**Kick-off: robot vacuum cleaner with mop and laser scanner**

Our customer is a brand that sells online to people in flats and small houses. They want a robot at the cheap end of the market that maps rooms with a laser scanner, sweeps, vacuums and mops. Returns eat their margin: parcels arrive broken, and hair stops the machine. We expect 300,000 a year.

What it has to do:

- Body no more than 370 mm across (bristles apart) and 110 mm high, to get under furniture. Under 4 kg empty.
- 90 minutes of standard cleaning on a charge, and recharged within 5 hours.
- At least 4,500 Pa of suction with the inlet shut. Room for 0.3 L of dirt and 0.2 L of water.
- Hard floors and low carpet at 0.25 m/s or more. It crosses 20 mm door sills, also with a full load, and does not fall down stairs.
- It cleans right up to the wall on one side at least.
- It notices a chair leg before it pushes with more than 4 N.
- In its carton it survives a courier's drop from 0.8 m.
- Owners empty it, clear out hair and change what wears with a screwdriver at most.
- Household safety to IEC 60335-2-2. The laser is class 1.

The charging dock is a separate product and is fixed. It gives 20 V at 0.6 A through two contacts in its floor plate, 86 mm apart, which touch the robot's underside 56 mm behind its front edge. It guides the robot in with an infrared beacon.

We have our own moulding, sheet-metal, machining and assembly halls. The region's suppliers offer castings, forgings, extrusions, rubber, springs, textiles, circuit boards, motors and batteries.

The designer's answer:

Heights are above the driving floor. "Ahead" and "behind" are measured from the wheel axis, which passes through the body's centre.

**1. What the brief asks in newtons and watts**

- The robot weighs 3.44 kg empty and 3.84 kg with 0.4 kg of water and dirt. With a full box each drive wheel carries about 16.5 N.
- On a 20 mm edge a 70 mm wheel has a lever of √(35² − 15²) = 31.6 mm. Each wheel then needs 16.5 × 0.0316 = 0.52 N m.
- Standard cleaning takes about 25 W, so 90 minutes need 37.5 Wh.

**2. Scanner ahead, box in the middle, blower behind**

The dust box is 98 mm deep and the blower 70 mm across. With the scanner in the centre, its 35 mm cap radius, box and blower add up to 203 mm. Even a body of 370 mm has only 185 mm. I put the scanner 67 mm ahead of the centre, and the body comes to 335 mm.

The deck lies at 80.5 mm and the scanner's cap at 100 mm. Three posts carry the cap, and each shades about 10° of the view.

**3. Sprung wheels instead of a high belly**

- Fixed wheels need a belly above 20 mm. Raising mine from 10 to 21 mm makes the robot 111 mm high, which is too much.
- Each wheel therefore sits on a trailing arm, 59.8 mm long, that drops up to 25 mm. It still reaches the floor when the belly rides on a sill.
- A tension spring pulls the arm down: 4 N initial tension + 0.42 N/mm × 31 mm = 17 N. On its 31.6 mm lever it gives about 9 N at the wheel.
- That is less than the wheel's load, so the arm rests on its upper stop and the ride height stays fixed. The stop is a rib straight over the axle, so a drop does not load the spring's horn.
- The motor lies on the arm's pivot, so its lead only twists.

**4. Getting the nose over the sill**

A 20 mm caster wheel cannot climb a 20 mm edge. The fork's leading side is a 33° ramp that does it instead, and the nose slopes up to a lip at 20 mm.

The caster needs load, or the robot rears easily. A cast-iron weight of 0.30 kg, 116 mm ahead, adds 2.94 × 116 / 118.5 = 2.9 N on the trailing wheel. The caster then carries about 6 N. At a 20 mm edge the drive torque can still lift it, until the robot's rear touches the floor.

**5. A roller that floats**

A fixed roller would take load off the drive wheels on carpet. Mine hangs in a deck with its pivots 59 mm ahead of the roller, and rises 5.5°, or 5.7 mm at the roller. Its blades reach 0.8 mm below floor level over 154 mm of width.

The guard unlatches by hand. The roller then tilts off a crowned drive square for cleaning.

**6. Dust and water in one lift-out box**

- Two containers would need two seals, two handles and two openings. One box lifts out under the lid.
- The dust room is 104 × 65 × 50 mm plus 184 × 27 × 17 mm over the throat. Less the filter, that is just under 0.4 L. The tank holds about 0.25 L.
- Air goes from the roller through a silicone bellows, the box, a pleated filter and a duct into the blower, and leaves through foam and slots.
- Spinning mops would need another drive. A fixed cloth, fed by a small hose pump, suits the price.

**7. The touch of a chair leg**

The bumper moves 3 mm on one double leaf spring and works two switches. The spring gives about 1.5 N at rest and 2.8 N at full stroke.

It absorbs only 6 mJ of the 155 mJ that the robot carries at 0.3 m/s. Six posts of the rub strip take the rest against the chassis.

**8. Drives: need against supply**

| Axis | Need | Supply |
|---|---|---|
| Drive wheel | 0.52 N m on a sill | 0.022 N m × 0.85/1.3 A × 60.7 × 0.7 = 0.6 N m |
| Main roller | 0.05 N m at 1,000 rpm | 0.03 × 1.8/3 A × 8.1 × 0.8 = 0.12 N m at the current limit; at 1,000 rpm about 0.07 N m on 14.4 V but 0.03 N m on 12 V, so a nearly empty pack needs a faster winding |
| Side brush | 0.03 N m at 180 rpm | bought gear motor, 0.1 N m peak |
| Scanner | 0.003 N m at 300 rpm | bought unit, 0.008 N m peak |

- At 0.6 N m the nylon pinion of the last stage sees 0.6 / 0.014 = 43 N. With 4 mm of face, module 0.7 and a form factor near 0.3, that is about 50 MPa. Moist nylon yields at about that, so even with the driver's limit of 0.85 A there is no margin. The pinion needs a wider face or a stronger nylon before release, and its fatigue life has to be worked out.
- The wheel's middle lies at the end of the bush next to it. That bush carries 16.5 × 9.5 / 6.9 = 23 N, or 0.9 MPa.

**9. Battery, boards and leads**

- Four 18650 cells give 14.4 V × 2.6 Ah = 37.4 Wh. That is too tight for 90 minutes, so the pack needs 2.9 Ah cells of the same size: 14.4 × 2.9 = 41.8 Wh, or 100 minutes at 25 W. They cost more and take longer to charge. The pack has no lead: it slides from below onto blades under the main board.
- All current limits add up to about 6.9 A at 14.4 V, but to 7.4 A at 12 V, since the blower draws constant power. The 7 A fuse isn't in the model yet; with it, the controller must throttle the blower on a low pack.
- Every lead plugs into the main board's edge. Those for the rear run between the box bay and the wheel housings. Water runs in 4 × 2 mm silicone tube.
- Two nickel-plated brass plates meet the dock. Infrared receivers behind the front window find its beacon.
- Four sensors in the nose look down for stairs.

**10. How the pieces are made**

- **Shells, housings, box:** injection moulded, with 2.5 mm walls (2 mm on the box), 3 mm floors and 0.6° of draft. Volume pays for the moulds. Chassis and bottom cover are PC-ABS V0 because they enclose the battery; most others are ABS. Window, keys and box are PC.
- **Gears:** moulded acetal and nylon in turn. Those between motor and axle run on 2 mm steel pins.
- **Tyres, roller sleeve, hatch seal:** moulded TPE, the last two moulded onto their carriers.
- **Bellows and fill plug:** pressed silicone.
- **Axles and caster stem:** cold-headed, case-hardened, ground and zinc plated.
- **Leaf spring and charging plates:** stamped and formed from strip. The wheel springs are coiled from wire.
- **Counterweight:** sand-cast with a flat back, then drilled and painted.
- **Gaskets, muffler and cloth:** die-cut. The scraper is cut from an extruded profile.
- **Bought:** motors, blower, pump, scanner, pack, filter, bushes, switches, speaker and screws.

**11. Order of assembly**

1. Fit sensors, bumper switches, leaf spring, charging plates and caster to the chassis.
2. Build the brush deck with roller and gearbox. Lay it in and cover it with the deck plate.
3. Fit the side brush drive.
4. Build the wheel arms. Press each wheel on while its gear case is open, so that an anvil can back the axle's head.
5. Lay in the arms, screw the housings down and hook on the springs.
6. Add pump, blower, duct, muffler and speaker, then counterweight and boards.
7. Drop in the box. Screw on the finished top from below.
8. Hang the bumper and lock it with the rub strip.
9. Push in the battery. Close the bottom cover, then add guard, side brush and mop.

For service, the pack comes out after four screws and the side brush after one. The caster's axle is prised out.

**12. Check against the brief**

| Target | Verdict |
|---|---|
| 370 mm across, 110 mm high | met: 335 and 100 mm |
| Under 4 kg | met: 3.44 kg |
| 90 minutes | missed narrowly: 37.4 / 25 W = 1.496 h with a new pack, no reserve |
| Recharge in 5 h | to be tested: 2.6 Ah / 0.65 A = 4 h, or 4.5 h with 2.9 Ah, plus the taper |
| 4,500 Pa | to be tested: the blower is rated 5,000 Pa, less leaks |
| 0.3 L dirt, 0.2 L water | met: just under 0.4 L and about 0.25 L |
| 0.25 m/s | met on hard floors: 82 rpm gives 0.3 m/s; carpet to be tested |
| 20 mm sill | missed on smooth painted edges, where the tyres slip; on others to be tested: torque suffices by only about 15%, grip may not |
| Stairs | to be tested |
| Up to the wall | to be tested: bristles reach 6 mm past the body's right side, so the robot must follow the wall that closely |
| 4 N touch | to be tested: 2.8 N from the spring head-on, but the switches add to it, and friction at the sides |
| 0.8 m drop | to be tested; the carton's padding has to be designed first |
| Hair | to be tested: caps shut the hubs closely, but roller and caster have to prove themselves on long hair |
| Owner's care | met for roller, brush, filter, cloth and pack: four screws at most; changing a tyre is to be tested |
| Dock | contacts met: plates 86 mm apart, 56 mm behind the front; homing on the beacon to be tested |
| IEC 60335-2-2 | to be tested; bars guard the impeller |
| Class 1 laser | not shown yet: the scanner is bought as class 1, but its maker's report must cover our cover and a stalled head |
| Cheap | not costed |

Head-on at a sharp 20 mm edge, friction alone would have to reach 31.6 / 15 = 2.1. The tyres therefore rely on their blocks hooking on. They will slip on smooth painted edges. The tyres need deeper blocks that hook over those too; how deep has to be found by trial on painted 20 mm sills, and it may cost a smaller hub and more noise on hard floors.

Limits of this design, open where they touch the brief:

- The nose's lip has no margin above 20 mm, and a worn caster wheel lowers it. It has to be raised by at least as much.
- At full suction, 55 W, a charge lasts about 40 minutes, or 46 with 2.9 Ah cells.
- The scanner's cap has no touch switch, so the robot can wedge under furniture between 80 and 100 mm high. It needs such a switch, or a way to free itself that trials confirm.
- The stair sensors sit only in the nose. The controller must let the robot reverse only over floor it has just crossed, or the rear needs sensors too.
- The mop does not lift, so the owner takes it off for carpet. The customer has yet to say whether that will do.

The model below still has the shallow tread and the 2.6 Ah cells. Both hold up its release, since each misses a target of the brief. The nylon pinion of section 8 holds it up too.

design.py (build123d, millimetres) builds the pieces and their assembly, and ends with product, the parts list, where each made piece names the folder of its shop programs. Its other words: bodies: what moves as one, the first standing still; joins: how the copies of a body hold; joints: a tree, each at 0 in the pose drawn; after: joints that move first; holds_by: the pair that keeps a setting, or hand, or load; stops: copies that meet at the end of a range; couples: gears, screws, belts and cables; followers: pushed along until they touch; rolls: how it runs on the floor; springs: their two ends; cables: drawn only; order: each copy with the way it comes from, and how far; show: about six seconds of the product at work; comes_out: pulls right out; along: threaded on before the wire is fixed; bends: pressed aside as the other moves; limbs: a latch, tab or flap that bends as part of its piece; yearly: how many are made in a year; spec: the ratings, loads, sizes and flows of such a product; drives: what moves each axis; tools: tool points with their payload. Part 1 of 4:

FILE: design.py
"""Round floor robot that sweeps, vacuums and mops, with a laser scanner on top."""
import functools
import math

from build123d import *

# The front is -y, the robot's left +x. Heights count from the floor that it drives on; it is held DROP higher, so its wheels hang out.

DROP = 22
SIDES = (1, -1)  # left, right
WALL, BASE, RIB = 2.5, 3, 1.6  # shells and housings, floor and inner deck, ribs
DRAFT, SHUT_OFF = 0.6, 3  # of walls, and of edges along which a mould's halves shut on each other
WALL_R, THIN_R, RIB_R = 1.2, 0.9, 0.5  # inside corners of walls, of thin walls and of ribs
PLAY = 0.2  # running clearance of mouldings
GATE_ROOM = 0.5  # depth of a relief that clears the vestige of a neighbour's gate
TIGHT, GLUE = 0.05, 0.1  # on the diameter: interference of a knurled or trapped press fit, play of a glued seat
BIG_BOSS, BIG_PILOT, BIG_CLEAR = 6, 2.3, 3.2  # thread-forming screws 2.9
BOSS, PILOT, CLEAR, HEAD_ROOM = 4.8, 1.75, 2.4, 4.8  # thread-forming screws 2.2

# Body
R_STRIP, R_BODY, R_BELLY, R_LIP = 167.5, 165.5, 135, 164.5
Z_BELLY, Z_LIP, Z_SEAM, Z_BAND, Z_DECK, Z_TOP = 10, 20, 24.5, 31, 80.5, 100
Z_FLOOR = Z_BELLY + BASE
Z_INNER = Z_DECK - WALL  # top of the inner deck, under cover and lid
Z_UNDER = Z_INNER - BASE
Z_SHELF = Z_SEAM - WALL
R_STEP, R_SHELF, R_LEDGE, R_COVER = 150.5, 159.7, 157.3, 151.7
Z_LEAD, RAMP = 17.4, 33  # behind the rub strip the nose starts higher than the strip ends; it, the caster and the guard meet a sill with this slope
Z_FRONT_WALL, Z_SKIRT, R_LINER, Z_LINER = 30, 43, 158.5, 59  # walls behind the bumper and inside the rear
DECK_RIBS_X, DECK_RIBS_Y, Z_DECK_RIB = (0, 25, 50, 74, 116, 138), (50, 73, 98, 122, 145), 60.5
FLANK = [(R_BODY, Z_SEAM), (164.3, 66), (163, 78), (160.5, Z_DECK)]  # the side wall leans in and rounds over
WEB_T, Z_WEB = 2, 27.5  # webs that shut the shells behind the bumper's ends
TOWERS = [(s * x, y) for x, y in ((31, -142), (151, 13), (99, 106)) for s in SIDES]
Z_TOWER, TOWER_D, TOWER_BORE = 60, 10, 6.2
GATE_PAD = (-4, 34)
COVER_SCREWS = [(s * x, y) for x, y in ((78, -112), (109, -42), (84, 112)) for s in SIDES]
Z_COVER_BOSS = 72.3

# Bumper
STROKE = 3
GAP = STROKE + 0.3
R_FLANGE = R_COVER + GAP
Z_BUMPER = 25.5
WINDOW_W, WINDOW_H, WINDOW_Z, WINDOW_LAP = 79, 23, 52, 2
STRIP_R, STRIP_ANGLES, STRIP_POST = 160.2, (9, 30, 72), 7.4
PEGS, PEG_D = [(s * 156, -8) for s in SIDES], 4
BUMP_ANGLE, BUMP_R, BUMP_Z, BUMP_PAD_R, BUMP_PAD_W = 41, 153.9, 34, 161.9, 5.4  # bumper switches and the pads that work them
LEAF_T, LEAF_H, LEAF_Y, LEAF_Z, LEAF_BEND, LEAF_KNEE = 0.4, 6, -149, 44.5, 2, 3  # return spring
LEAF_ROOT, LEAF_ARM, LEAF_TIP, LEAF_SET, LEAF_CURL = 17, 40.3, 4, 4.4, 40
LEAF_PRELOAD = 4.5  # degrees that each leaf is bent further than it sits: both push with 1.5 N at rest and 2.8 N at full stroke
LEAF_FOOT_W, LEAF_FOOT_L, LEAF_SCREWS = 26, 13, [(s * 8, -141) for s in SIDES]

# Gearboxes, across their thickness from the motor's face
CASE_FLOOR, CASE_RIM, CASE_ROOF, CASE_T = 2.5, 8.5, 12, 14.5
GEAR_LOW, GEAR_HIGH, GEAR_FACE = 3, 7.5, 4
THRUST_D, GATE_R, GATE_GROOVE_W = 5, 3.6, 2.2  # a gear's gate runs in a groove round the pad that takes its thrust
GEAR_SHIFT, BACKLASH = 0.3, 0.12
PIN_D, PIN_L, PIN_W, PIN_SEAT, PIN_BORE, PIN_SLOT = 2, 12, 1.2, 1.98, 2.14, (2.35, 2.05)
AXLE_D, AXLE_GEAR_D, AXLE_HUB_D, AXLE_HEAD_D, AXLE_END = 5, 5.4, 4.5, 7.5, -17.6
BUSH_D, BUSH_L, BUSH_W, BUSH_SEAT, NECK_D = 9, 5, -9.4, 8.91, 12.6  # sintered bushes 5 x 9 x 5
WHEEL_TRAIN = [(0.5, 14, 30), (0.6, 12, 34), (0.7, 12, 36), (0.7, 12, 40)]  # module, driving teeth, driven teeth: 60.7 to 1
ROLLER_TRAIN = [(0.6, 14, 40), (0.6, 12, 38), (0.6, 38, 34)]  # 8.1 to 1, over an idler
WHEEL_AXES = [sum(m * (a + b) / 2 for m, a, b in WHEEL_TRAIN[:k]) for k in range(5)]
ROLLER_AXES = [sum(m * (a + b) / 2 for m, a, b in ROLLER_TRAIN[:k]) for k in range(4)]

# Drive wheels
TRACK, TYRE_D, TYRE_W, TREAD, BLOCKS, HUB_D, TYRE_BORE = 230, 70, 17, 2, 20, 61, 60.2
HUB_KEYS, HUB_KEY_L, HUB_KEY_W, HUB_KEY_H = 10, 7, 4, 0.8  # they drive the tyre and keep it on
ARM_L, ARM_X = WHEEL_AXES[-1], TRACK / 2 + TYRE_W / 2 + 1
PIVOT_Y, PIVOT_Z = -ARM_L, TYRE_D / 2
ARM_HANG, ARM_SWING = math.degrees(math.asin(DROP / ARM_L)), 25
ARM_STOPS = (ARM_HANG - ARM_SWING, ARM_HANG)  # it drives on the upper stop, which sets its height
ARM_NOSE, ARM_END, ARM_EDGE = 13.5, 20, 2.5
ARM_RIB_T, HORN_FREE = 2, 2  # the upper stop is a rib over the axle; the horns' slot runs on by so many degrees
ARM_SCREWS = [(-8, 0), (30, 13), (30, -13)]
SLEEVE_D, SLEEVE_L, JOURNAL_D, JOURNAL_L, TRUNNION_D = 37.4, 22.2, 35.2, 3, 7
HORN_H, HORN_BACK, HORN_EYE, HORN_T = 33, 5, 2, 4
WHEEL_MOTOR_D, WHEEL_MOTOR_L, WHEEL_MOTOR_SHAFT, WHEEL_MOTOR_BOSS, WHEEL_MOTOR_SCREW = 32, 20, 2, 6.5, 8.5
ENCODER_D, ENCODER_T, ENCODER_HOLE, ENCODER_W, TERMINAL_R = 30, 1.2, 8, -21, 12
WELL = [(105, -79.7), (131, -79.7), (140.2, -72), (140.2, 38), (105, 38)]
HOOD_SCREWS = [(128.5, -85.5), (146.4, -38), (112, 44)]
Z_HOOD, Z_HOOD_TOP, HOOD_R, HOOD_X = 61.5, 74.8, 38.2, 127.5
HOOD_GATE = (HOOD_X - 1.5, 0)
SPRING_X, SPRING_L, SPRING_FREE, SPRING_D, SPRING_WIRE, SPRING_COILS = ARM_X + CASE_RIM + HORN_T / 2, 76, 61, 7.5, 0.9, 54
SPRING_TENSION = 4  # N, wound into the closed coils; each hook's seat lies 2 beyond the coil as drawn
SPRING_Y, SPRING_Z = PIVOT_Y + HORN_BACK, PIVOT_Z + HORN_H
SWITCH_L, SWITCH_H, SWITCH_T, SWITCH_PITCH, SWITCH_HOLE = 12.8, 6.5, 5.8, 6.5, 2  # microswitch 13 x 6
LEVER_AT, LEVER_L, LEVER_LIFT, LEVER_PRESS = (-5.4, 5.3), 10.8, 12.5, 12.2
LIFT_X, LIFT_Y = 121, SPRING_Y + 7.9

# Caster
CASTER_Y, CASTER_D, CASTER_TURN, TRAIL = -125.5, 42, -45, 7
CASTER_WHEEL_D, CASTER_WHEEL_W, CASTER_PIN, CASTER_PIN_L, CASTER_THROAT = 20, 18, 3, 26, 2.5
CATCH_W, CATCH_T = 1.2, 1.2  # the catches under the axle's ends stand free on the fork's floor, so that they can bend
Z_FORK, Z_FORK_ROOF, Z_FORK_RIM, Z_FORK_TOP, Z_SOCKET, FORK_TOE = 4.2, 21, 24, 31, 44, -3
CASTER_WELL_D, STEM_D, STEM_SEAT_D, STEM_HEAD_D = 45, 5, 4.5, 8

# Brush deck
ROLLER_Y, ROLLER_D, ROLLER_HALF, CORE_D, SLEEVE_OD, BLADE_T, BLADE_TWIST = -33, 39.6, 77, 16, 21, 1.6, 50
ROLLER_Z, SCRAPER_H, SCRAPER_FOOT, SCRAPER_T = 19, 5, 7, 0.85  # as the deck hangs, blades and scraper wipe the floor
BARREL_R, DECK_LEFT, DECK_RIGHT, DECK_END, Z_MOUTH = 23, 81.5, -81.7, -89, 7
DECK_PIVOT_Y, DECK_PIVOT_Z, DECK_PIN_D, DECK_FLOAT = -92, 22, 4, 5.5
DECK_ARMS, DECK_ARM_T, DECK_ARM_H = (30.5, -58.5), 3, 10
ROLLER_SLOPE, ROLLER_NOSE, ROLLER_END = 14, 15.5, 14.3
ROLLER_SCREWS = [(-9.5, 0), (43, 11), (43, -11)]
CASE_EARS = [(-41, 42), (-6.8, 14)]  # y and z of the screws that hold the gear case on the deck
ROLLER_MOTOR_D, ROLLER_MOTOR_L, ROLLER_MOTOR_SHAFT, ROLLER_MOTOR_BOSS, ROLLER_MOTOR_SCREW = 27.7, 37.8, 2.3, 10, 8  # motor 385
DOG, DOG_R, DOG_W, DOG_CROWN, CORE_END = 9.2, 1, -13.6, 14, ROLLER_HALF + 0.8
BELL_L, BELL_D, BELL_SLEEVE_D = 15, 21, 23.6  # the driven end widens, so that it tilts over the gearbox's neck
END_CAP_W, END_CAP_T, Z_END_CAP = 17.4, 6.4, ROLLER_Z + CORE_D / 2 + 0.8  # its pocket clears the turning core
THROAT_HALF, THROAT_FRONT, THROAT_BACK, Z_THROAT, Z_THROAT_LIP = 40, -14, -2, 38, 30
FOLD_IN, FOLD_OUT, FOLD_H, FOLD_WALL, Z_FOLDS = 0.6, 3.8, 3.2, 0.85, 39.2
BELLOWS_PRESS = 1.5  # the box closes the folds by so much while the deck hangs
Z_HOOD_PLATE, HOOD_PLATE_SCREWS, STOP_Y = 48.5, [(52, -64), (-78, -64)], -44
GUARD_BARS, GUARD_WINDOW, Z_GUARD_NOSE, LATCH_W, HOOK_TIP_W, BARB = (-28, 28), 16.3, 13.5, 8, 6.8, 0.95
Z_LATCH = {-1: 25.5, 1: 19}  # catches ahead of the barrel and behind it
GRIPS, GRIP_W, GRIP_L = [(s * 64, 7) for s in SIDES], 24, 20  # finger hollows in the belly, behind the guard
LATCHES = [(s * 73, -1) for s in SIDES] + [(s * 58, 1) for s in SIDES]  # x, and the side of the barrel
OPENING = (DECK_END - 1.5, 97.5, -57.4, 2)

# Side brush
BRUSH_AT, BRUSH_MOTOR_AT, BRUSH_EARS = (-88, -102), (-68, -115), [(-82, -85), (-50, -113)]
BRUSH_R, BRUSH_ARMS, BRUSH_SLOPE, BRUSH_HUB_D, BRUSH_SQUARE, BRUSH_TURN = 86, 3, 7, 22, 6, 90  # the bristles reach 6 beyond the body's side
Z_BRUSH, Z_SCOOP, SCOOP_D, Z_BRUSH_DRIVE, Z_BRUSH_EAR, TUFT_D, TUFT_FROM, ARM_TO = 9.8, 14.5, 48, 17.5, 25.5, 2.2, 24, 36

# Box for dust and water, lid
BOX_HALF, BOX_FRONT, BOX_STEP, BOX_BACK, BOX_WALL, BOX_R = 93.9, -21, 7.5, 77, 2, 6
BOX_BEVEL, BOX_BEVEL_H, WEDGES = 5.6, 25, (-76, -20)  # bevelled sides let it tilt on its way out; wedges press it onto the duct
Z_BOX, Z_OVERHANG, Z_BOX_RIM, TANK_X, RIDGE = 18.2, 51.5, 70.6, 12, 0.4
Z_BOX_COVER = Z_BOX_RIM + RIDGE
Z_BOX_TOP, Z_BELLOWS = Z_BOX_COVER + BOX_WALL, Z_OVERHANG + BELLOWS_PRESS
Z_INLET, INLET_WALL, FLAP_T, FLAP_Y, FLAP_L, FLAP_HALF, FLAP_PIN, FLAP_PIN_L, FLAP_OPEN = 56, 1.2, 1.2, -16.8, 16, 41.2, 2, 3.4, 40
FLAP_Z = Z_INLET + FLAP_T / 2
HATCH_AT, HATCH_W, HATCH_L, HATCH_R, HATCH_T, HATCH_PLUG = (-52, 18), 68, 60, 8, 1.8, 4.6
SEAL_ROOM, SEAL_LIP, SEAL_PRESS, TAB_W, TAB_L, DISH_L, DISH_DEPTH = 3, 0.5, 0.3, 20, 11, 22, 3.2
BAY_HALF, BAY_FRONT, BAY_BACK, Z_BAY, Z_COLLAR = BOX_HALF + 1.2, BOX_STEP - 0.8, 80, 50.8, 51.2
FILTER_X, FILTER_Z, FILTER_W, FILTER_H, FILTER_T, FILTER_LAP, FILTER_FOLDS = -40, 47.5, 88, 40, 10.5, 2.2, 56
FILTER_Y, FILTER_FLANGE, GASKET_T, GASKET_PRESS = BOX_BACK - 0.7, 1.2, 3, 0.8
DUCT_FRONT, Z_DUCT = FILTER_Y + FILTER_FLANGE + GASKET_T - GASKET_PRESS, FILTER_Z - FILTER_H / 2 - FILTER_LAP - 0.6
VALVE_AT, VALVE_D, FILL_AT, FILL_D = (70, 64), 9, (81, 42), 16
HANDLE_X, HANDLE_HALF, HANDLE_Y, HANDLE_Z, HANDLE_L, HANDLE_R, LUG_W = 29, 40, 24, 75.5, 36, 2.3, 4
LID_HALF, LID_Y, LID_BACK, LID_BEAD, LID_OPEN, LID_R = 100, -25.8, 93, 3.6, 97.5, 10
LID_Z = Z_DECK - LID_BEAD
LID_MAGNET, Z_LID_MAGNET, Z_DECK_MAGNET, FINGER_W, FINGER_L = (40, 87), 76, 72.5, 34, 20

# Air and water
BLOWER_AT, BLOWER_D, Z_BLOWER, Z_BLOWER_TOP, Z_BLOWER_EAR, EYE_D = (FILTER_X, 118), 70, 24, 42, 32, 30
EYE_GASKET_D, EYE_GASKET_T, EYE_GASKET_ROOM = 37, 1.5, 1
BLOWER_EARS, DUCT_EARS = [(-77, 132), (-73, 96), (3, 106)], [(FILTER_X + s * 28, 122) for s in SIDES]
MUFFLER_W, MUFFLER_H, MUFFLER_T, MUFFLER_Y, Z_MUFFLER = 44, 22, 10, 149, 23
VENTS, VENT_W, VENT_H, VENT_Z = [5 * k for k in range(-4, 5)] + [58, 63, 68, 73], 3, 18, 36
SPEAKER_AT, SPEAKER_TURN, SPEAKER_D, SPEAKER_T = (63, 141, 37), -24, 28, 5
PUMP_AT, Z_PUMP, PUMP_EARS = (70, 108), 22, [(87, 102), (53, 120)]
OUTLETS, ELBOW_D, ELBOW_H, SPIGOT_D, SPIGOT_L, BARB_D, WATERWAY = [(18, 92), (-22, 88)], 7, 5, 3.6, 6.2, 3, 1.4
Z_OUTLET = Z_BELLY + SPIGOT_L  # the outlets end flush with the belly
MOP_R, MOP_FRONT, MOP_T, Z_MOP, Z_MOP_CATCH = 150, 48, 5, 4.5, 20  # the floor presses the fleece in by 0.5
MOP_HOOKS = [(s * x, y) for x, y in ((112, 62), (12, 127)) for s in SIDES]
MOP_MAGNET, BOX_MAGNET, MAGNET_SEAT = (-92, 89), (-78, 66), 6.1  # a Hall switch lies on the floor at each

# Scanner and keys
SCAN_Y, HEAD_D, Z_HEAD, Z_HEAD_TOP, HEAD_WALL, HEAD_TURN = -67, 58, 73.5, 96.5, 1.6, -72
LENS_X, LENS_Z, LENS_W, LENS_H, LASER_X = 14, 85, 17, 8, -14
CAP_D, Z_CAP = 70, 90.5  # the white cap
POST_R, POST_T, POST_W, POST_FLARE = 32.2, 4.6, 5.6, 2.5
Z_SCAN_BASE, Z_SCAN_PLATE, Z_BELT, BELT_D = 66, 69.5, 71.7, 1.5
SCAN_MOTOR, SCAN_PULLEYS, SCAN_EARS = (46, 12), (26, 5.5), [(30, -25), (-30, -25), (-32, 23), (24, 28)]
KEYS, KEY_D, KEY_ARM, Z_KEY_ARM, KEY_TRAVEL = [(s * 10, -120) for s in SIDES], 12.4, 24, 72, 0.3

# Battery, boards and sensors
BATTERY, BATTERY_AT, BATTERY_WELL = (71.5, 38, 38), (-14, -80.5), (76, 40)
Z_COVER = Z_BELLY + WALL
Z_BATTERY = Z_COVER + 38.4
BOTTOM_HALF, BOTTOM_BACK, BOTTOM_SCREWS = 72, -59.2, [(s * x, y) for x, y in ((66, -66), (34, -123.5)) for s in SIDES]
CUP_D, CUP_DEPTH, CUP_H, Z_BOTTOM_BOSS = 8.6, 2.6, 4.4, 23.5  # the bottom cover's screws lie sunk in cups
PLATES, PLATE_L, PLATE_W, PLATE_T, PLATE_FLANGE, PLATE_RISE = [(s * 43, -111.5) for s in SIDES], 22, 11, 0.5, 3, 2.6
Z_PLATE, PLATE_STEP, PLATE_FOOT, PLATE_HOLE = Z_COVER - PLATE_RISE, 4.6, 8, 3.7
BLADE_W, BLADE_L, Z_RECEPTACLE, RECEPTACLE_L = 2.8, 8.5, 17.6, 12.4  # tab 2.8 x 0.5, DIN 46244
WEIGHT = (-53, 59, -131, -104)
WEIGHT_NOTCH, WEIGHT_BAR, Z_WEIGHT, WEIGHT_H, WEIGHT_HOLE, WEIGHT_SCREWS = 22.5, 15, 36, 17.5, 3.5, BOTTOM_SCREWS[2:]
BOARD = [(-84, -74), (-84, -120), (-62, -136), (62, -136), (84, -120), (84, -74)]
BOARD_SCREWS, BOARD_TOWER, Z_BOARD, BOARD_T = [(-46, -96), (16, -88), (-18, -130), (18, -130)], (65, -105), 58, 1.6
FRONT_W, FRONT_H, FRONT_T, FRONT_Y, Z_FRONT = 50, 20, 1.2, -142, 47
BAFFLE_HALF, BAFFLE_LOW, BAFFLE_HIGH, BAFFLE_DEPTH, BAFFLE_WALL, BAFFLE_SLIT = 22.6, -6.9, 7.5, 12, 1.2, 2.4
EYE_Y, LAMP_X, BEACON_X, BAFFLE_SCREWS = -1.2, 6.7, 13.5, [(s * 19.6, 4.7) for s in SIDES]
CLIFFS, SENSOR_L, SENSOR_W, SENSOR_H, SENSOR_WALL, SENSOR_T, Z_SENSOR = [(s * a, 143) for a in (19.6, 50.4) for s in SIDES], 14, 8, 7, 1.2, 1, 17
SENSOR_EYE, SENSOR_EYE_D, SENSOR_LEDGE, SENSOR_WIRES = 3.25, 3.4, 3.5, (-2.1, -5.8)
WALL_SENSOR = (-157.5, -22, Z_FRONT_WALL + SENSOR_W / 2)
BATTERY_PLUG, BATTERY_POLES, BATTERY_BLADE, Z_HEADER = (-30, BATTERY_AT[1]), [2.5 * k for k in range(-2, 3)], (0.6, 3.6, 6), Z_BATTERY + 2
Z_PLUG, ENCODER_WIRES_Y, FRONT_WIRES_Y = Z_BOARD + BOARD_T + 2.2, 11.5, -8.3
# Mouths of the main board's sockets: x, y, and the degrees to the left of straight ahead that each faces
SOCKETS = {
    **{name: (x, BOARD[0][1], 180) for name, x in (("mop", -78), ("box", -69), ("blower", -57), ("scanner", -14), ("roller", 29), ("pump", 66), ("speaker", 77))},
    **{name: (x, BOARD[2][1], 0) for name, x in (("side brush", -56), ("right inner cliff", -42), ("left inner cliff", 42), ("front board", 54))},
    **{f"{hand} {name}": (s * x, y, s * facing) for hand, s in (("left", 1), ("right", -1))
       for name, x, y, facing in (("wheel", 84, -90, 90), ("lift", 84, -103, 90), ("outer cliff", 77.4, -124.8, 36), ("bumper", 68.6, -131.2, 36))},
    "dock": (84, -112, 90), "wall": (-84, -112.5, -90),
}


def polar(angle, r):
    """A spot at r from the centre, so many degrees to the left of straight ahead."""
    return r * math.sin(math.radians(angle)), -r * math.cos(math.radians(angle))


def turn(spot, angle):
    c, s = math.cos(math.radians(angle)), math.sin(math.radians(angle))
    return spot[0] * c - spot[1] * s, spot[0] * s + spot[1] * c


def both(spots):
    return [(s * x, y) for s in SIDES for x, y in spots]


def nose(r):
    """Height of the sloped underside at r."""
    return Z_BELLY + (r - R_BELLY) * (Z_LIP - Z_BELLY) / (R_LIP - R_BELLY)


def lean(height):
    return height * math.tan(math.radians(DRAFT))


def ramp(run):
    return run * math.tan(math.radians(RAMP))


STRIP_SCREWS = [polar(s * a, STRIP_R) for a in STRIP_ANGLES for s in SIDES]
CAP_ANGLES = (0, 120, 240)
CAP_POSTS = [polar(a, POST_R) for a in CAP_ANGLES]
HEAD_SCREWS = [polar(a, 21) for a in (60, 180, 300)]
PLATE_SCREWS, BLADES = [[(x - math.copysign(PLATE_L / 2 + inward, x), y) for x, y in PLATES] for inward in (PLATE_HOLE, PLATE_FOOT - PLATE_T / 2)]
Z_PLATE_SEAT = Z_PLATE + PLATE_STEP + PLATE_T
SADDLES = [x + s * (DECK_ARM_T / 2 + 2.4) for x, s in zip(DECK_ARMS, SIDES)]
CAP_SCREW_Y, Z_SADDLE = DECK_PIVOT_Y + 7, DECK_PIVOT_Z + DECK_PIN_D / 2 + 0.15
ROLLER_MOTOR_AT = (ROLLER_Y - turn((ROLLER_AXES[-1], 0), ROLLER_SLOPE)[0], ROLLER_Z + turn((ROLLER_AXES[-1], 0), ROLLER_SLOPE)[1])


# Outlines and features that the pieces share
def box(x0, x1, y0, y1, r=0):
    with BuildSketch() as outline:
        with Locations(((x0 + x1) / 2, (y0 + y1) / 2)):
            RectangleRounded(abs(x1 - x0), abs(y1 - y0), r) if r else Rectangle(abs(x1 - x0), abs(y1 - y0))
    return outline.sketch


def pads(places, w, h, r=0):
    with BuildSketch() as outline:
        with Locations(*places):
            RectangleRounded(w, h, r) if r else Rectangle(w, h)
    return outline.sketch


def discs(spots, d):
    with BuildSketch() as outline:
        with Locations(*spots):
            Circle(d / 2)
    return outline.sketch


def slots(places, w, h):
    with BuildSketch() as outline:
        with Locations(*places):
            SlotOverall(max(w, h), min(w, h), rotation=90 * (h > w))
    return outline.sketch


def figure(points, r=0):
    """A polygon whose corners are rounded by r, or each by the radius that follows its place."""
    area = sum(a[0] * b[1] - a[1] * b[0] for a, b in zip(points, [*points[1:], points[0]]))
    with BuildSketch() as outline:
        Polygon(*[p[:2] for p in (points if area > 0 else points[::-1])], align=None)
        if r:
            fillet(outline.vertices(), r)
        for x, y, radius in (p for p in points if len(p) > 2):
            fillet(outline.vertices().sort_by_distance((x, y))[0], radius)
    return outline.sketch


def lobe(a, ra, b, rb):
    """Two circles and the tangents that join them."""
    way = math.degrees(math.atan2(b[1] - a[1], b[0] - a[0]))
    open_by = math.degrees(math.acos((ra - rb) / math.dist(a, b)))
    on = lambda centre, r, angle: Vector(centre) + Vector(turn((r, 0), way + angle))
    with BuildSketch() as outline:
        with BuildLine():
            ThreePointArc(on(a, ra, open_by), on(a, ra, 180), on(a, ra, -open_by))
            Line(on(a, ra, -open_by), on(b, rb, -open_by))
            ThreePointArc(on(b, rb, -open_by), on(b, rb, 0), on(b, rb, open_by))
            Line(on(b, rb, open_by), on(a, ra, open_by))
        make_face()
    return outline.sketch


def grown(outline, by):
    return Sketch([Face(f.outer_wire().offset_2d(by, Kind.INTERSECTION)) for f in outline.faces()])


def pull(outline, z0, z1, draft=DRAFT, mode=Mode.ADD, plane=Plane.XY):
    """The outline at z0, extruded to z1: it narrows on the way by the draft, or widens if that is negative."""
    if draft < 0:
        return pull(grown(outline, abs(z1 - z0) * math.tan(math.radians(-draft))), z1, z0, -draft, mode, plane)
    feature = extrude([f if f.normal_at().Z > 0 else -f for f in outline.faces()], abs(z1 - z0), taper=draft, mode=Mode.PRIVATE)
    solids = [s if s.center().Z * (z1 - z0) > 0 else s.mirror(Plane.XY) for s in feature.solids()]
    return add([s.moved(plane.offset(z0).location) for s in solids], mode=mode)


def cut(outline, z0, z1, draft=DRAFT, plane=Plane.XY):
    return pull(outline, z0, z1, draft, Mode.SUBTRACT, plane)


def round_at(z, r):
    """Rounds the edges that the last feature has left at this height."""
    return fillet(edges(Select.LAST).filter_by_position(Axis.Z, z - 0.01, z + 0.01).filter_by(lambda edge: edge.bounding_box().size.Z < 0.01), r)


def round_seams(r, keep=lambda edge: True):
    """Rounds the corners in which the last feature meets the body."""
    return fillet(edges(Select.NEW).filter_by(keep), r)


def pocket(outline, z0, z1, r, draft=DRAFT):
    """A cut from z0 to a floor at z1, whose corner is rounded."""
    with BuildPart() as room:
        pull(outline, z0, z1, draft)
        round_at(z1, r)
    return add(room.part, mode=Mode.SUBTRACT)


def posts(spots, d, root, tip, draft=DRAFT, mode=Mode.ADD, plane=Plane.XY):
    """Round posts, d across at the tip, that thicken toward the root."""
    wide = d + 2 * abs(tip - root) * math.tan(math.radians(draft))
    low, high = (wide, d) if tip > root else (d, wide)
    with Locations(*[plane.location * Pos(x, y, (root + tip) / 2) for x, y in spots]):
        return Cone(low / 2, high / 2, abs(tip - root), mode=mode) if draft else Cylinder(d / 2, abs(tip - root), mode=mode)


def holes(spots, d, z0, z1, draft=0, plane=Plane.XY):
    return posts(spots, d, z0, z1, draft, Mode.SUBTRACT, plane)


def lead_in(spots, d, mouth, way, size=0.4):
    """Chamfers the mouths of holes that run the given way along z."""
    return posts(spots, d - 0.2, mouth, mouth + way * (size + 0.1), 45, Mode.SUBTRACT)


def pilots(spots, d, mouth, floor):
    """Cored holes, d across at the mouth."""
    return holes(spots, d - 2 * lean(abs(mouth - floor)), mouth, floor, DRAFT)


def stack(outline, rows):
    """A body whose section is outline(offset), through rows of (offset, height) from the bottom up."""
    with BuildPart() as body:
        for (a, z0), (b, z1) in zip(rows, rows[1:]):
            if z1 > z0:
                pull(outline(max(a, b)), *((z0, z1) if a >= b else (z1, z0)), math.degrees(math.atan2(abs(a - b), z1 - z0)))
    return body.part


def bosses(spots, root, tip, floor, d=BOSS, pilot=PILOT):
    """Screw bosses, cored down to the floor."""
    posts(spots, d, root, tip)
    pilots(spots, pilot, tip, floor)
    lead_in(spots, pilot, tip, math.copysign(1, floor - tip), 0.3)


def turned(outline, mode=Mode.ADD):
    """A half section (r, z), revolved about z."""
    section = figure(outline) if isinstance(outline, list) else outline
    return revolve([f.moved(Plane.XZ.location) for f in section.faces()], Axis.Z, mode=mode)


def other_hand(piece, about):
    with BuildPart() as mirrored:
        add(piece)
        mirror(about=about, mode=Mode.REPLACE)
    return mirrored.part


# Shells
def flank(inset=0, z0=Z_SEAM, inner=0):
    """Half section of the body from the radius inner to its side wall, or of the room inset behind that wall."""
    (r0, z_low), (r1, z1), (r2, z2), (r3, z3) = FLANK
    slope = (r1 - r0) / (z1 - z_low)
    with BuildSketch() as section:
        with BuildLine():
            wall = Line((r0 + slope * (z0 - z_low) - inset, z0), (r1 - inset, z1))
            shoulder = TangentArc(wall @ 1, (r2 - inset, z2), tangent=wall % 1)
            edge = Line(shoulder @ 1, (r3 - inset, z3 + 1)) if inset else TangentArc(shoulder @ 1, (r3, z3), tangent=shoulder % 1)
            Polyline(edge @ 1, (inner, (edge @ 1).Y), (inner, z0), wall @ 0)
        make_face()
    return section.sketch


def front_half(y=0):
    return box(-2 * R_BODY, 2 * R_BODY, -2 * R_BODY, y)


def dish(front, rear):
    """A body of two half sections: one for the part behind the bumper, one for the rear."""
    with BuildPart() as fore:
        turned(front)
        pull(front_half(GAP), -Z_TOP, Z_TOP, 0, Mode.INTERSECT)
    with BuildPart() as whole:
        turned(rear)
        cut(front_half(GAP), -Z_TOP, Z_TOP, 0)
        add(fore.part)
    return whole.part


def well_outline(side=1, by=0):
    outline = figure([(side * x, y) for x, y in WELL], 2)
    return grown(outline, by) if by else outline


def well_foot(side, floor):
    """The radius in which a wheel well's wall runs into a floor of this half section."""
    with BuildPart() as foot:
        turned(floor)
        pull(well_outline(side, WALL), PIVOT_Z, floor[0][1], -DRAFT)
        round_seams(WALL_R, lambda edge: edge.center().Z > Z_BELLY)
        pull(well_outline(side, WALL + 2) & discs([(0, 0)], 2 * R_STEP - 2), Z_BELLY, Z_SEAM, 0, Mode.INTERSECT)
    return foot.part


def bottom_outline(by=0):
    with BuildSketch() as outline:
        add(box(-BOTTOM_HALF - by, BOTTOM_HALF + by, -R_BODY, BOTTOM_BACK + by, 4))
        Circle(R_BELLY - 2 + by, mode=Mode.INTERSECT)
        add(discs([(0, CASTER_Y)], CASTER_WELL_D + 4 - 2 * by), mode=Mode.SUBTRACT)
        add(discs([BRUSH_AT], SCOOP_D + 4 - 2 * by), mode=Mode.SUBTRACT)
    return outline.sketch


def cliff_places(count=4, inward=0):
    return [Pos(*polar(a, r - inward)) * Rot(0, 0, a) for a, r in CLIFFS[:count]]


def bump_place(side):
    """A bumper switch lies flat, its lever toward the bumper."""
    return Pos(*polar(side * BUMP_ANGLE, BUMP_R), BUMP_Z) * Rot(0, 0, 180 + side * BUMP_ANGLE)


def bump_pads():
    """Seen from the front: one before the tip of each switch's lever."""
    tips = [(bump_place(side) * Pos(*LEVER_AT) * Rot(0, 0, LEVER_LIFT) * Pos(LEVER_L, 0)).position for side in SIDES]
    return pads([(tip.X, BUMP_Z + SWITCH_T / 2) for tip in tips], BUMP_PAD_W, SWITCH_T)


def speaker_place():
    return Pos(*SPEAKER_AT[:2]) * Rot(0, 0, SPEAKER_TURN)


def bay_outline(front, by=0):
    return box(-BAY_HALF - by, BAY_HALF + by, front - by, BAY_BACK + by, BOX_R + by)


def plate_pockets(by=0):
    """Over the foot of each charging plate."""
    return pads([(x - math.copysign((PLATE_L + PLATE_FOOT) / 2 - 0.3, x), y) for x, y in PLATES], PLATE_FOOT + 1.4 + 2 * by, PLATE_W + 0.4 + 2 * by)


def duct_notch():
    return box(FILTER_X - FILTER_W / 2 - 3, FILTER_X + FILTER_W / 2 + 3, BAY_BACK - 2, BAY_BACK + 5)


def float_windows(spots, d, ahead, behind):
    """Diamonds in which pins d across go back by the stroke, or half as far to either side; the front corner centres them."""
    side = (STROKE + ahead + behind) / math.sqrt(2) + d
    return pads([Pos(x, y + (STROKE + behind - ahead) / 2) * Rot(0, 0, 45) for x, y in spots], side, side, d / 2)

@functools.cache
def make_chassis():
    raw, inner_belly, z_well = Z_BELLY - 2, R_BELLY - 0.4, Z_FORK_TOP + 0.3
    rise = BASE * 1.06  # wall of the slope, measured upright
    caster, hood_screws = [(0, CASTER_Y)], both(HOOD_SCREWS)
    with BuildPart() as chassis:
        add(dish([(0, raw), (R_SHELF, raw), (R_SHELF, Z_SEAM), (R_STEP, Z_SEAM, WALL_R), (R_STEP - 0.1, Z_FRONT_WALL), (R_STEP - 2.2, Z_FRONT_WALL), (R_STEP - WALL, Z_LEAD + 1.6, WALL_R), (R_STEP - 8, nose(R_STEP - 8) + rise), (inner_belly, Z_FLOOR), (0, Z_FLOOR)],
                 [(0, raw), (R_BODY + 1, raw), (R_BODY + 1, Z_SEAM), (R_BODY - 2.7, Z_SEAM), (R_BODY - 2.9, Z_SEAM + 2.5), (R_BODY - 4.3, Z_SEAM + 2.5), (R_BODY - 4.5, nose(R_BODY - 4.5) + rise, THIN_R), (inner_belly, Z_FLOOR), (0, Z_FLOOR)]))
        # Ribs that stiffen the floor
        with BuildPart() as liner:
            turned([(R_LINER - BASE, raw), (R_LINER, raw), (R_LINER - 0.5, Z_LINER), (R_LINER - WALL, Z_LINER)])
            pull(pads([(s * 125, 90) for s in SIDES], 84, 136), raw, Z_LINER, DRAFT, Mode.INTERSECT)
        round_seams(THIN_R, lambda edge: edge.length > 20)
        pull(pads([Rot(0, 0, 90 + s * a) * Pos(143, 0) for a in (52, 59, 66) for s in SIDES], 28, WALL), raw, Z_LINER - 12)
        round_seams(RIB_R, lambda edge: edge.length > 3)
        pull(pads([(28, 134), (41, 134)], WALL, 38), raw, Z_BLOWER_TOP)
        round_seams(RIB_R)
        pull(pads([(x + math.copysign(1.3, x), y + STROKE / 2) for x, y in PEGS], 7.4, 11.6, 2.5), Z_SHELF - 1, Z_SEAM, 0)  # eyes of the bumper's pegs
        pull(pads([(s * (R_STEP + 4.5), GAP + WEB_T / 2) for s in SIDES], 15, WEB_T), raw, Z_SEAM, 0)  # webs between the front wall and the rim
        # Bay for the box
        pull(bay_outline(BAY_FRONT, WALL - 0.2), Z_BAY, Z_BELLY, -DRAFT)
        round_seams(WALL_R)
        pocket(bay_outline(BAY_FRONT), Z_BAY, Z_FLOOR, WALL_R)
        cut(duct_notch(), Z_BAY, Z_DUCT - 1)
        cut(box(-BAY_HALF - 4, BAY_HALF + 4, 0, BAY_FRONT + 0.5), Z_BAY, Z_HOOD_PLATE, 0)
        cut(pads([(VALVE_AT[0], BAY_BACK + 1)], 6.5, 8) + pads([(BOX_MAGNET[0], BAY_BACK + 1)], 4.4, 8), Z_BAY, Z_FLOOR)
        pull(pads([(x, 43) for x in (-86, -64, -40, -16, 8, 32, 56, 86)], RIB, 62) + pads([(0, y) for y in (22, 46)], 180, RIB), Z_FLOOR - 1, Z_BOX)
        guides = pads([(x, BAY_FRONT + 0.2) for x in WEDGES], 2.4, 2.2)  # they meet the box only as it seats
        pull(guides, Z_BOX + 2.5, Z_FLOOR - 1, -DRAFT)
        pull(guides, Z_BOX + 2.5, Z_BOX + 5.5, 17)
        foot = BOX_HALF - BOX_BEVEL + 0.3
        for side in SIDES:
            centring = figure([(side * x, z) for x, z in ((foot - 0.1, Z_FLOOR - 1), (foot, Z_BOX), (foot + 0.5, Z_BOX + 2), (BAY_HALF + 1, Z_BOX + 9), (BAY_HALF + 1, Z_FLOOR - 1))])
            with BuildPart():
                pull(centring, -BAY_BACK, 0, 0, plane=Plane.XZ)
                pull(pads([(side * BOX_HALF, y) for y in (22, 46)], 20, RIB), Z_BOX + 10, Z_FLOOR - 1, -DRAFT, Mode.INTERSECT)
        pull(pads(GRIPS, GRIP_W + 2 * WALL, GRIP_L + 2 * WALL, 6), Z_BELLY, Z_SCOOP + WALL, 20)
        posts(OUTLETS, ELBOW_D + 1.5, Z_BELLY, Z_OUTLET)
        posts([VALVE_AT], ELBOW_D + 3, Z_BELLY, Z_FLOOR + 3)
        holes([VALVE_AT], ELBOW_D + GLUE, Z_FLOOR + 3, Z_FLOOR)
        cut(box(VALVE_AT[0] - 2.2, VALVE_AT[0] + 2.2, VALVE_AT[1], VALVE_AT[1] + 6), Z_FLOOR + 3, Z_FLOOR, 0)
        # Wheel wells with the lower halves of the arm bearings
        for side in SIDES:
            add(well_foot(side, [(0, raw), (R_STRIP, raw), (R_STRIP, nose(R_STRIP) + rise - 0.1), (inner_belly, Z_FLOOR - 0.05), (0, Z_FLOOR - 0.05)]))
        webs = [(x + dx, y + dy) for (x, y), (dx, dy) in zip(HOOD_SCREWS, ((0, 2.7), (-2.7, 0), (0, -2.7)))]
        with BuildPart():
            for side in SIDES:
                pull(well_outline(side, WALL), PIVOT_Z, raw, -DRAFT)
            posts(hood_screws, BIG_BOSS, raw, PIVOT_Z)
            pull(pads(both(webs), BIG_BOSS - 1, BIG_BOSS - 1), PIVOT_Z, raw, -DRAFT)
        # Wells that open downward: battery, caster, side brush, screw towers
        pull(bottom_outline(WALL), Z_BELLY, Z_COVER + WALL, 0)
        pull(pads([BATTERY_AT], BATTERY_WELL[0] + 2 * WALL, BATTERY_WELL[1] + 2 * WALL, 3), Z_BELLY, Z_BATTERY + WALL)
        round_seams(WALL_R, lambda edge: abs(edge.center().Z - Z_COVER - WALL) < 0.01)
        posts(caster, CASTER_WELL_D + 2 * WALL - 0.4, raw, z_well + WALL)
        pull(pads([(0, CASTER_Y + 20.5)], 30, 5), Z_BELLY, z_well + WALL - 0.3)  # webs tie it to the battery's well and the front wall
        pull(pads([(0, CASTER_Y - 21)], 30, 4), raw, Z_FRONT_WALL - 0.3)
        posts(caster, STEM_D + 5, z_well, Z_SOCKET)
        round_seams(WALL_R, lambda edge: edge.center().Z > z_well + 1)
        posts([BRUSH_AT], SCOOP_D - 12, Z_BELLY, Z_BRUSH_DRIVE - 0.3, 50)
        cut(lobe(BRUSH_AT, 12.3, BRUSH_MOTOR_AT, 13.5), Z_BRUSH_DRIVE + 2, Z_BRUSH_DRIVE - 0.3, 0)
        posts(TOWERS, TOWER_D, raw, Z_TOWER)
        posts([BOARD_TOWER], 7.5, Z_BELLY, Z_BOARD - 6)
        # Pockets of the cliff sensors and seat of the wall sensor
        pull(pads(cliff_places(2, 0.5), 29, 12, 2), raw, Z_SENSOR, 0)
        pull(pads(cliff_places(), SENSOR_L + 3.6, SENSOR_W + 3.6, 2), Z_SENSOR + 6, raw, -DRAFT)
        pull(pads([(WALL_SENSOR[0] + 6, WALL_SENSOR[1] + s * (SENSOR_L / 2 + 1)) for s in SIDES], 7, 1.8), WALL_SENSOR[2] + 3, raw, -DRAFT)
        # Saddles of the deck's pivots, and the ribs that its arms rest on
        pull(pads([(x, DECK_PIVOT_Y + 0.8) for x in SADDLES], 4, DECK_PIN_D + 6.6), Z_SADDLE, Z_BELLY, -DRAFT)
        pull(pads([(x, -66) for x in DECK_ARMS], 5, 2), Z_BELLY, DECK_PIVOT_Z - DECK_ARM_H / 2)
        # Seats of muffler and speaker, catches of the mop
        pull(pads([(s * (MUFFLER_W / 2 + 1), MUFFLER_Y + 7) for s in SIDES], 1.6, 7), Z_MUFFLER + MUFFLER_H, raw, -DRAFT)
        pull(pads([(x, MUFFLER_Y + 5) for x in (-10, 10)], 1.6, 9), Z_MUFFLER, raw, -DRAFT)
        pull(pads([speaker_place() * Pos(s * (SPEAKER_D / 2 + 0.2), -1.5) for s in SIDES], 4, 7), SPEAKER_AT[2] + 4, raw, -DRAFT)
        pull(pads([speaker_place() * Pos(0, -1.5)], 2, 6), SPEAKER_AT[2] - SPEAKER_D / 2, raw, -DRAFT)
        cut(pads([speaker_place() * Pos(0, -1.5)], SPEAKER_D + 0.3, 3.3), SPEAKER_AT[2] + 4, SPEAKER_AT[2] - SPEAKER_D / 2)
        pull(pads(MOP_HOOKS, 7.5, LATCH_W + 4.6, 1), Z_MOP_CATCH, Z_BELLY, -DRAFT)
        # Bosses
        bosses(BLOWER_EARS, raw, Z_BLOWER_EAR, Z_BLOWER_EAR - 12, BIG_BOSS, BIG_PILOT)
        bosses(PUMP_EARS, raw, Z_PUMP, Z_FLOOR + 0.5)
        bosses(HOOD_PLATE_SCREWS, Z_BELLY, Z_HOOD_PLATE, Z_HOOD_PLATE - 8, 5.6)
        bosses(BRUSH_EARS, Z_BELLY, Z_BRUSH_EAR, Z_COVER + WALL, BIG_BOSS, BIG_PILOT)
        bosses([(x, CAP_SCREW_Y) for x in SADDLES], Z_BELLY, Z_SADDLE, Z_COVER + WALL, 4.4)
        bosses(BOARD_SCREWS[:2], Z_BATTERY + 1, Z_BOARD, Z_BATTERY + 1.6)
        bosses(BOARD_SCREWS[2:], z_well + 1, Z_BOARD, Z_BOARD - 10, 4)
        bosses([BOARD_TOWER], Z_BOARD - 7, Z_BOARD, Z_BOARD - 8.5)
        bosses(LEAF_SCREWS, z_well + 1, LEAF_Z - LEAF_T, z_well + WALL)
        posts(BOTTOM_SCREWS[:2], BIG_BOSS, Z_BELLY, Z_BOTTOM_BOSS)
        bosses(WEIGHT_SCREWS, Z_BELLY, Z_WEIGHT, Z_BOTTOM_BOSS + 3, BIG_BOSS, BIG_PILOT)
        pull(pads([(0, WEIGHT[3] - 3)], 16, 2), z_well + 1, Z_WEIGHT)
        pull(plate_pockets(1.8), Z_BELLY, Z_PLATE_SEAT + 2.2)
        posts(PLATE_SCREWS, BOSS - 0.4, Z_PLATE_SEAT, Z_PLATE_SEAT + 7)
        posts(BOTTOM_SCREWS, CUP_D + 3, Z_BELLY, Z_BELLY + CUP_H + 2)
        switch_pins = [tuple((bump_place(side) * Pos(s * SWITCH_PITCH / 2, 0)).position)[:2] for side in SIDES for s in SIDES]
        posts(switch_pins, 3.6, raw, BUMP_Z)
        posts(switch_pins, SWITCH_HOLE + TIGHT, BUMP_Z, BUMP_Z + 5, 0)
        pull(pads([(s * (FRONT_W / 2 + 0.3), FRONT_Y) for s in SIDES], 4.6, 4.2), Z_TOWER - 2, raw, -DRAFT)
        cut(pads([(0, FRONT_Y)], FRONT_W + 0.4, FRONT_T + 0.4), Z_TOWER, Z_FRONT)
        # The underside: flat belly, sloped nose, and the step that the rub strip slides under
        turned([(0, 0), (R_STRIP, 0), (R_STRIP, Z_SEAM + 1), (R_BODY + 0.03, Z_SEAM + 1), (R_BODY - 0.1, Z_LIP + 1), (R_LIP, Z_LIP), (R_BELLY, Z_BELLY), (0, Z_BELLY)], Mode.SUBTRACT)
        with BuildPart(mode=Mode.SUBTRACT):
            turned([(R_STEP - 14, Z_LEAD - ramp(14)), (R_STRIP, raw), (R_STRIP, Z_SHELF), (R_STEP + 0.15, Z_SHELF), (R_STEP, Z_LEAD)])
            pull(front_half(GAP), 0, Z_TOP, 0, Mode.INTERSECT)
        pull(slots([(s * 26.3, -131) for s in SIDES], 3.6, 12), Z_BELLY + 1, Z_BELLY - 1, 25)  # skids beside the caster
        posts([GATE_PAD], 8, Z_BELLY + 1, Z_BELLY - 1, 25)
        for side in SIDES:
            cut(well_outline(side), PIVOT_Z, raw)
            holes([(PIVOT_Y, PIVOT_Z)], JOURNAL_D + 2 * PLAY, side * 101, side * 106, plane=Plane.YZ)
            holes([(PIVOT_Y, PIVOT_Z)], TRUNNION_D + 2 * PLAY, side * 139, side * 144, plane=Plane.YZ)
        pilots(hood_screws, BIG_PILOT, PIVOT_Z, PIVOT_Z - 10.5)
        lead_in(hood_screws, BIG_PILOT, PIVOT_Z, -1)
        cut(bottom_outline(PLAY) + pads([(0, BOTTOM_BACK)], 6, 2 * (PLAY + GATE_ROOM)), raw, Z_COVER, 0)  # with room for the cover's gate
        pocket(pads([BATTERY_AT], *BATTERY_WELL, 1.8), Z_BELLY, Z_BATTERY, WALL_R)
        pull(pads([(BATTERY_AT[0] + s * (BATTERY[0] / 2 + 2), BATTERY_AT[1] + y) for s in SIDES for y in (-8, 8)], 3, RIB), Z_COVER + 1, Z_BATTERY + 1, -DRAFT)
        cut(pads([BATTERY_PLUG], 15.4, 6.2, 0.5), Z_BATTERY - 1, Z_BATTERY + WALL + 1, 0)  # guides the pack's socket onto the blades
        holes(BOTTOM_SCREWS, CUP_D + 2 * PLAY, Z_COVER, Z_BELLY + CUP_H)
        pilots(BOTTOM_SCREWS, BIG_PILOT, Z_BELLY + CUP_H, Z_BOTTOM_BOSS)
        cut(pads(PLATES, PLATE_L + 2 * PLATE_FLANGE + 0.4, PLATE_W + 0.4), Z_COVER, Z_COVER + PLATE_T, 0)
        cut(plate_pockets(), Z_COVER, Z_PLATE_SEAT, 0)
        cut(pads(BLADES, 1.3, BLADE_W + 0.6), Z_PLATE_SEAT, Z_RECEPTACLE, 0)
        pilots(PLATE_SCREWS, PILOT, Z_PLATE_SEAT, Z_PLATE_SEAT + 7)
        pocket(discs(caster, CASTER_WELL_D - 0.5 + 2 * lean(z_well - raw)), raw, z_well, WALL_R)
        holes(caster, STEM_D + 0.25, z_well, Z_SOCKET)
        lead_in(caster, STEM_D + 0.25, Z_SOCKET, -1)
        holes([BRUSH_AT], SCOOP_D - 12.6, Z_BELLY - 0.5, Z_SCOOP, 54)
        holes([BRUSH_AT], 12.4, Z_SCOOP, Z_BRUSH_DRIVE)
        holes(TOWERS, TOWER_BORE, raw, Z_TOWER - WALL, DRAFT)
        holes(TOWERS, BIG_CLEAR, Z_TOWER - WALL, Z_TOWER)
        holes([BOARD_TOWER], 4, Z_BELLY, Z_BOARD - 10.5, DRAFT)
        holes(HOOD_PLATE_SCREWS, 2.8, Z_BELLY, Z_HOOD_PLATE - 10, DRAFT)
        cut(pads(cliff_places(2, -1), 26, 15, 1), Z_BELLY, Z_SCOOP, 35)
        cut(pads(cliff_places(), SENSOR_L + 2 * lean(6) - TIGHT, SENSOR_W + 2 * lean(6) - TIGHT, 1), Z_SENSOR + 6, Z_SENSOR)
        cut(pads(cliff_places(), SENSOR_L - 2, SENSOR_W - 2, 1), raw, Z_SENSOR)
        cut(pads(GRIPS, GRIP_W, GRIP_L, 4), Z_BELLY, Z_SCOOP, 20)
        cut(box(*OPENING, 1.5), raw, Z_SCOOP + WALL + 0.1, 0)
        cut(box(DECK_LEFT - 4, OPENING[1], -76, -50, 1.5), raw, Z_FLOOR + 0.1, 0)
        cut(pads([(x, OPENING[2]) for x, way in LATCHES if way < 0], LATCH_W + 5, 6), raw, Z_BELLY + CUP_H + 2.1, 0)
        for x in SADDLES:
            cut(slots([(DECK_PIVOT_Y, DECK_PIVOT_Z + 2)], DECK_PIN_D + PLAY, DECK_PIN_D + PLAY + 4), x - 2.3, x + 2.3, 0, Plane.YZ)
        cut(float_windows(STRIP_SCREWS, STRIP_POST + 0.1, 0.6, 0), Z_SHELF - 1, Z_SEAM, 0)  # the strip's six posts take a knock
        cut(float_windows(PEGS, PEG_D + 0.05, 0, 0.6), Z_SHELF - 1, Z_SEAM, 0)  # its pegs hold it against the spring
        cut(pads(MOP_HOOKS, 3.9, LATCH_W + 1, 0.5), Z_MOP_CATCH, raw)
        holes(OUTLETS, SPIGOT_D + GLUE, Z_OUTLET, raw, 0)
        holes(OUTLETS, SPIGOT_D + 2.4, raw, Z_BELLY + 1.2)  # water drips from the outlet, and does not creep along the belly
    return chassis.part


def lid_outline(by=0):
    with BuildSketch() as outline:
        add(box(-LID_HALF - by, LID_HALF + by, LID_Y, LID_BACK + by))
        fillet(outline.vertices().group_by(Axis.Y)[-1], LID_R + by)
    return outline.sketch


def finger_outline(by=0):
    """Room for a fingertip under the lid's edge."""
    return slots([(0, LID_BACK)], FINGER_W + 2 * by, FINGER_L + 2 * by)


def scanner_spots(spots):
    return [(x, SCAN_Y + y) for x, y in spots]


def key_screws():
    return [(x + math.copysign(KEY_ARM, x), y) for x, y in KEYS]


def vent_outline():
    return slots([(x, VENT_Z) for x in VENTS], VENT_W, VENT_H)


def shell_notches():
    """Room in the skirt for the wheel housings and the window, and in the bay's collar for the duct."""
    with BuildPart() as notches:
        pull(pads([(s * 140, -66) for s in SIDES], 40, 46), Z_UNDER - 2.5, Z_SEAM - 1, -SHUT_OFF)
        pull(pads([(0, -R_LEDGE)], WINDOW_W + 10, 24), WINDOW_Z + WINDOW_H / 2 + 3, Z_SEAM - 1, -SHUT_OFF)
        pull(duct_notch(), FILTER_Z + FILTER_H / 2 + 2.6, Z_COLLAR - 1, -SHUT_OFF)
    return notches.part


@functools.cache
def make_top_shell():
    """Inner deck with the rear wall."""
    trough = LID_Z - LID_BEAD - PLAY
    with BuildPart() as shell:
        turned(flank())
        turned(flank(WALL, Z_SEAM - 1) & box(0, R_BODY, 0, Z_UNDER), Mode.SUBTRACT)
        holes([(0, 0)], 2 * (R_COVER + PLAY), Z_DECK + 1, Z_INNER)
        turned([(R_COVER + WALL, Z_UNDER - 1), (R_LEDGE + 2.4, Z_UNDER - 1), (R_LEDGE + 2, Z_INNER, WALL_R), (R_COVER + WALL + 0.3, Z_INNER, WALL_R)], Mode.SUBTRACT)
        with BuildPart() as webs:  # tie the ends of the rear wall to the skirt
            turned([(R_COVER + WALL, Z_INNER + 0.5), (R_LEDGE - WALL, Z_UNDER), (R_LEDGE - 1.9, Z_SKIRT), (R_LEDGE + 0.4, Z_SKIRT), (R_BODY - WALL, Z_WEB), (R_BODY - 1.2, Z_WEB), (FLANK[2][0] - 1.5, Z_INNER + 0.5)])
            pull(front_half(GAP + 0.6 + WEB_T), Z_DECK + 1, Z_SEAM - 1, DRAFT, Mode.INTERSECT)
        cut(front_half(GAP + 0.6), Z_DECK + 1, Z_SEAM - 1)
        with BuildPart() as fore:  # the ledge that carries the bumper, with a skirt behind it
            turned([(0, Z_UNDER), (R_LEDGE - WALL, Z_UNDER, WALL_R), (R_LEDGE - 1.9, Z_SKIRT), (R_LEDGE + 0.4, Z_SKIRT), (R_LEDGE, Z_INNER), (0, Z_INNER)])
            pull(front_half(GAP + 0.6), Z_DECK + 1, Z_SEAM - 1, DRAFT, Mode.INTERSECT)
        # Collar of the bay, and the trough in which the lid turns
        pull(bay_outline(BOX_FRONT - 0.6, WALL), Z_UNDER + 1, Z_COLLAR)
        round_seams(THIN_R)
        pull(box(-LID_HALF - 2.7, LID_HALF + 2.7, LID_Y - 6.2, LID_Y + 5.9), Z_UNDER + 1, trough - 2)
        round_seams(THIN_R, lambda edge: edge.length > LID_HALF and edge.center().Y < LID_Y - LID_BEAD)
        with BuildPart() as ribs:  # behind the bay; they are cut back over the duct
            pull(pads([(s * x, 105) for x in DECK_RIBS_X for s in SIDES], RIB + 0.4, 120), Z_INNER, Z_DECK_RIB)
            pull(pads([(0, y) for y in DECK_RIBS_Y], 2 * R_BODY, RIB + 0.4), Z_INNER, Z_DECK_RIB)
            posts([(0, 0)], 2 * (R_BODY - 3), Z_DECK_RIB, Z_INNER, 0, Mode.INTERSECT)
            cut(bay_outline(BOX_FRONT, 1.5), Z_DECK_RIB, Z_INNER, 0)
            cut(box(FILTER_X - FILTER_W / 2 - 4, FILTER_X + FILTER_W / 2 + 4, BAY_BACK, 142), Z_DECK_RIB, FILTER_Z + FILTER_H / 2 + 2.8)
        pull(pads([(0, MUFFLER_Y + 3)], MUFFLER_W, WALL), Z_UNDER + 1, Z_MUFFLER + MUFFLER_H)  # holds the muffler down
        pull(pads([(s * (LID_HALF + 4), LID_Y) for s in SIDES], 8.6, 6.4), Z_UNDER + 1, LID_Z - 3)
        pull(finger_outline(2.2), Z_UNDER + 1, Z_UNDER - 2.5)
        posts([LID_MAGNET], 13, Z_UNDER + 1, Z_DECK_MAGNET - 1.5)
        cut(finger_outline(0.3), Z_INNER, Z_UNDER - 0.5)
        holes([LID_MAGNET], 9.8, Z_INNER, Z_DECK_MAGNET + 3)
        holes([LID_MAGNET], MAGNET_SEAT, Z_INNER, Z_DECK_MAGNET)
        cut(bay_outline(BOX_FRONT - 0.6, 0.3), Z_INNER, Z_COLLAR)
        pocket(box(-LID_HALF - 0.3, LID_HALF + 0.3, LID_Y - LID_BEAD - 0.3, LID_Y + LID_BEAD + 0.3), Z_INNER, trough, THIN_R)
        cut(box(-BAY_HALF + BOX_R, BAY_HALF - BOX_R, LID_Y, BOX_FRONT), Z_INNER, trough, 0)
        cut(pads([(s * (LID_HALF + 3), LID_Y) for s in SIDES], 6.9, PIN_D + PLAY), Z_INNER, LID_Z - PIN_D / 2 - 0.1, 0)
        add(shell_notches(), mode=Mode.SUBTRACT)
        # Ribs under the front of the deck; two hold the front board down
        pull(pads([(s * x, y) for x, y in ((66, -99), (94, -81)) for s in SIDES], RIB + 0.2, 84) + pads([(s * 92, -98) for s in SIDES], 58, RIB + 0.2), Z_UNDER + 1, Z_UNDER - 5)
        pull(pads([(s * 20, FRONT_Y) for s in SIDES], RIB, 6), Z_FRONT + FRONT_H + 0.1, Z_UNDER + 1, -DRAFT)
        # Ribs that keep the switches on their pegs
        pull(pads([(s * LIFT_X, LIFT_Y) for s in SIDES], 10, RIB + 0.2), Z_UNDER + 1, Z_HOOD + SWITCH_T + 0.1)
        pull(pads([Rot(0, 0, s * BUMP_ANGLE) * Pos(0, -BUMP_R - 0.3) for s in SIDES], 2.4, 4.4), Z_UNDER + 1, BUMP_Z + SWITCH_T + 0.1)
        # Bosses and openings
        bosses(TOWERS, Z_UNDER + 1, Z_TOWER, Z_UNDER, BIG_BOSS + 0.5, BIG_PILOT)
        bosses(scanner_spots(SCAN_EARS), Z_UNDER + 1, Z_SCAN_PLATE, Z_UNDER + 1)
        bosses(key_screws(), Z_UNDER + 1, Z_KEY_ARM, Z_INNER)
        posts([(x + math.copysign(5, x), y) for x, y in key_screws()], 1.9, Z_UNDER + 1, Z_KEY_ARM - 1.5)
        posts(COVER_SCREWS, BOSS + 4, Z_UNDER + 1, Z_COVER_BOSS - 2)
        holes(COVER_SCREWS, BOSS + 0.4, Z_INNER, Z_COVER_BOSS, DRAFT)
        holes(COVER_SCREWS, CLEAR, Z_COVER_BOSS, Z_COVER_BOSS - 2)
        holes([(0, SCAN_Y)], HEAD_D + 1.8, Z_UNDER, Z_INNER)
        holes(scanner_spots(CAP_POSTS), CLEAR, Z_UNDER, Z_INNER)
        holes(KEYS, KEY_D + 1.5, Z_UNDER, Z_INNER)
        holes(both([HOOD_GATE]), 5, Z_UNDER, Z_UNDER + GATE_ROOM)
        cut(vent_outline(), -R_STRIP, -135, 0, Plane.XZ)
    return shell.part
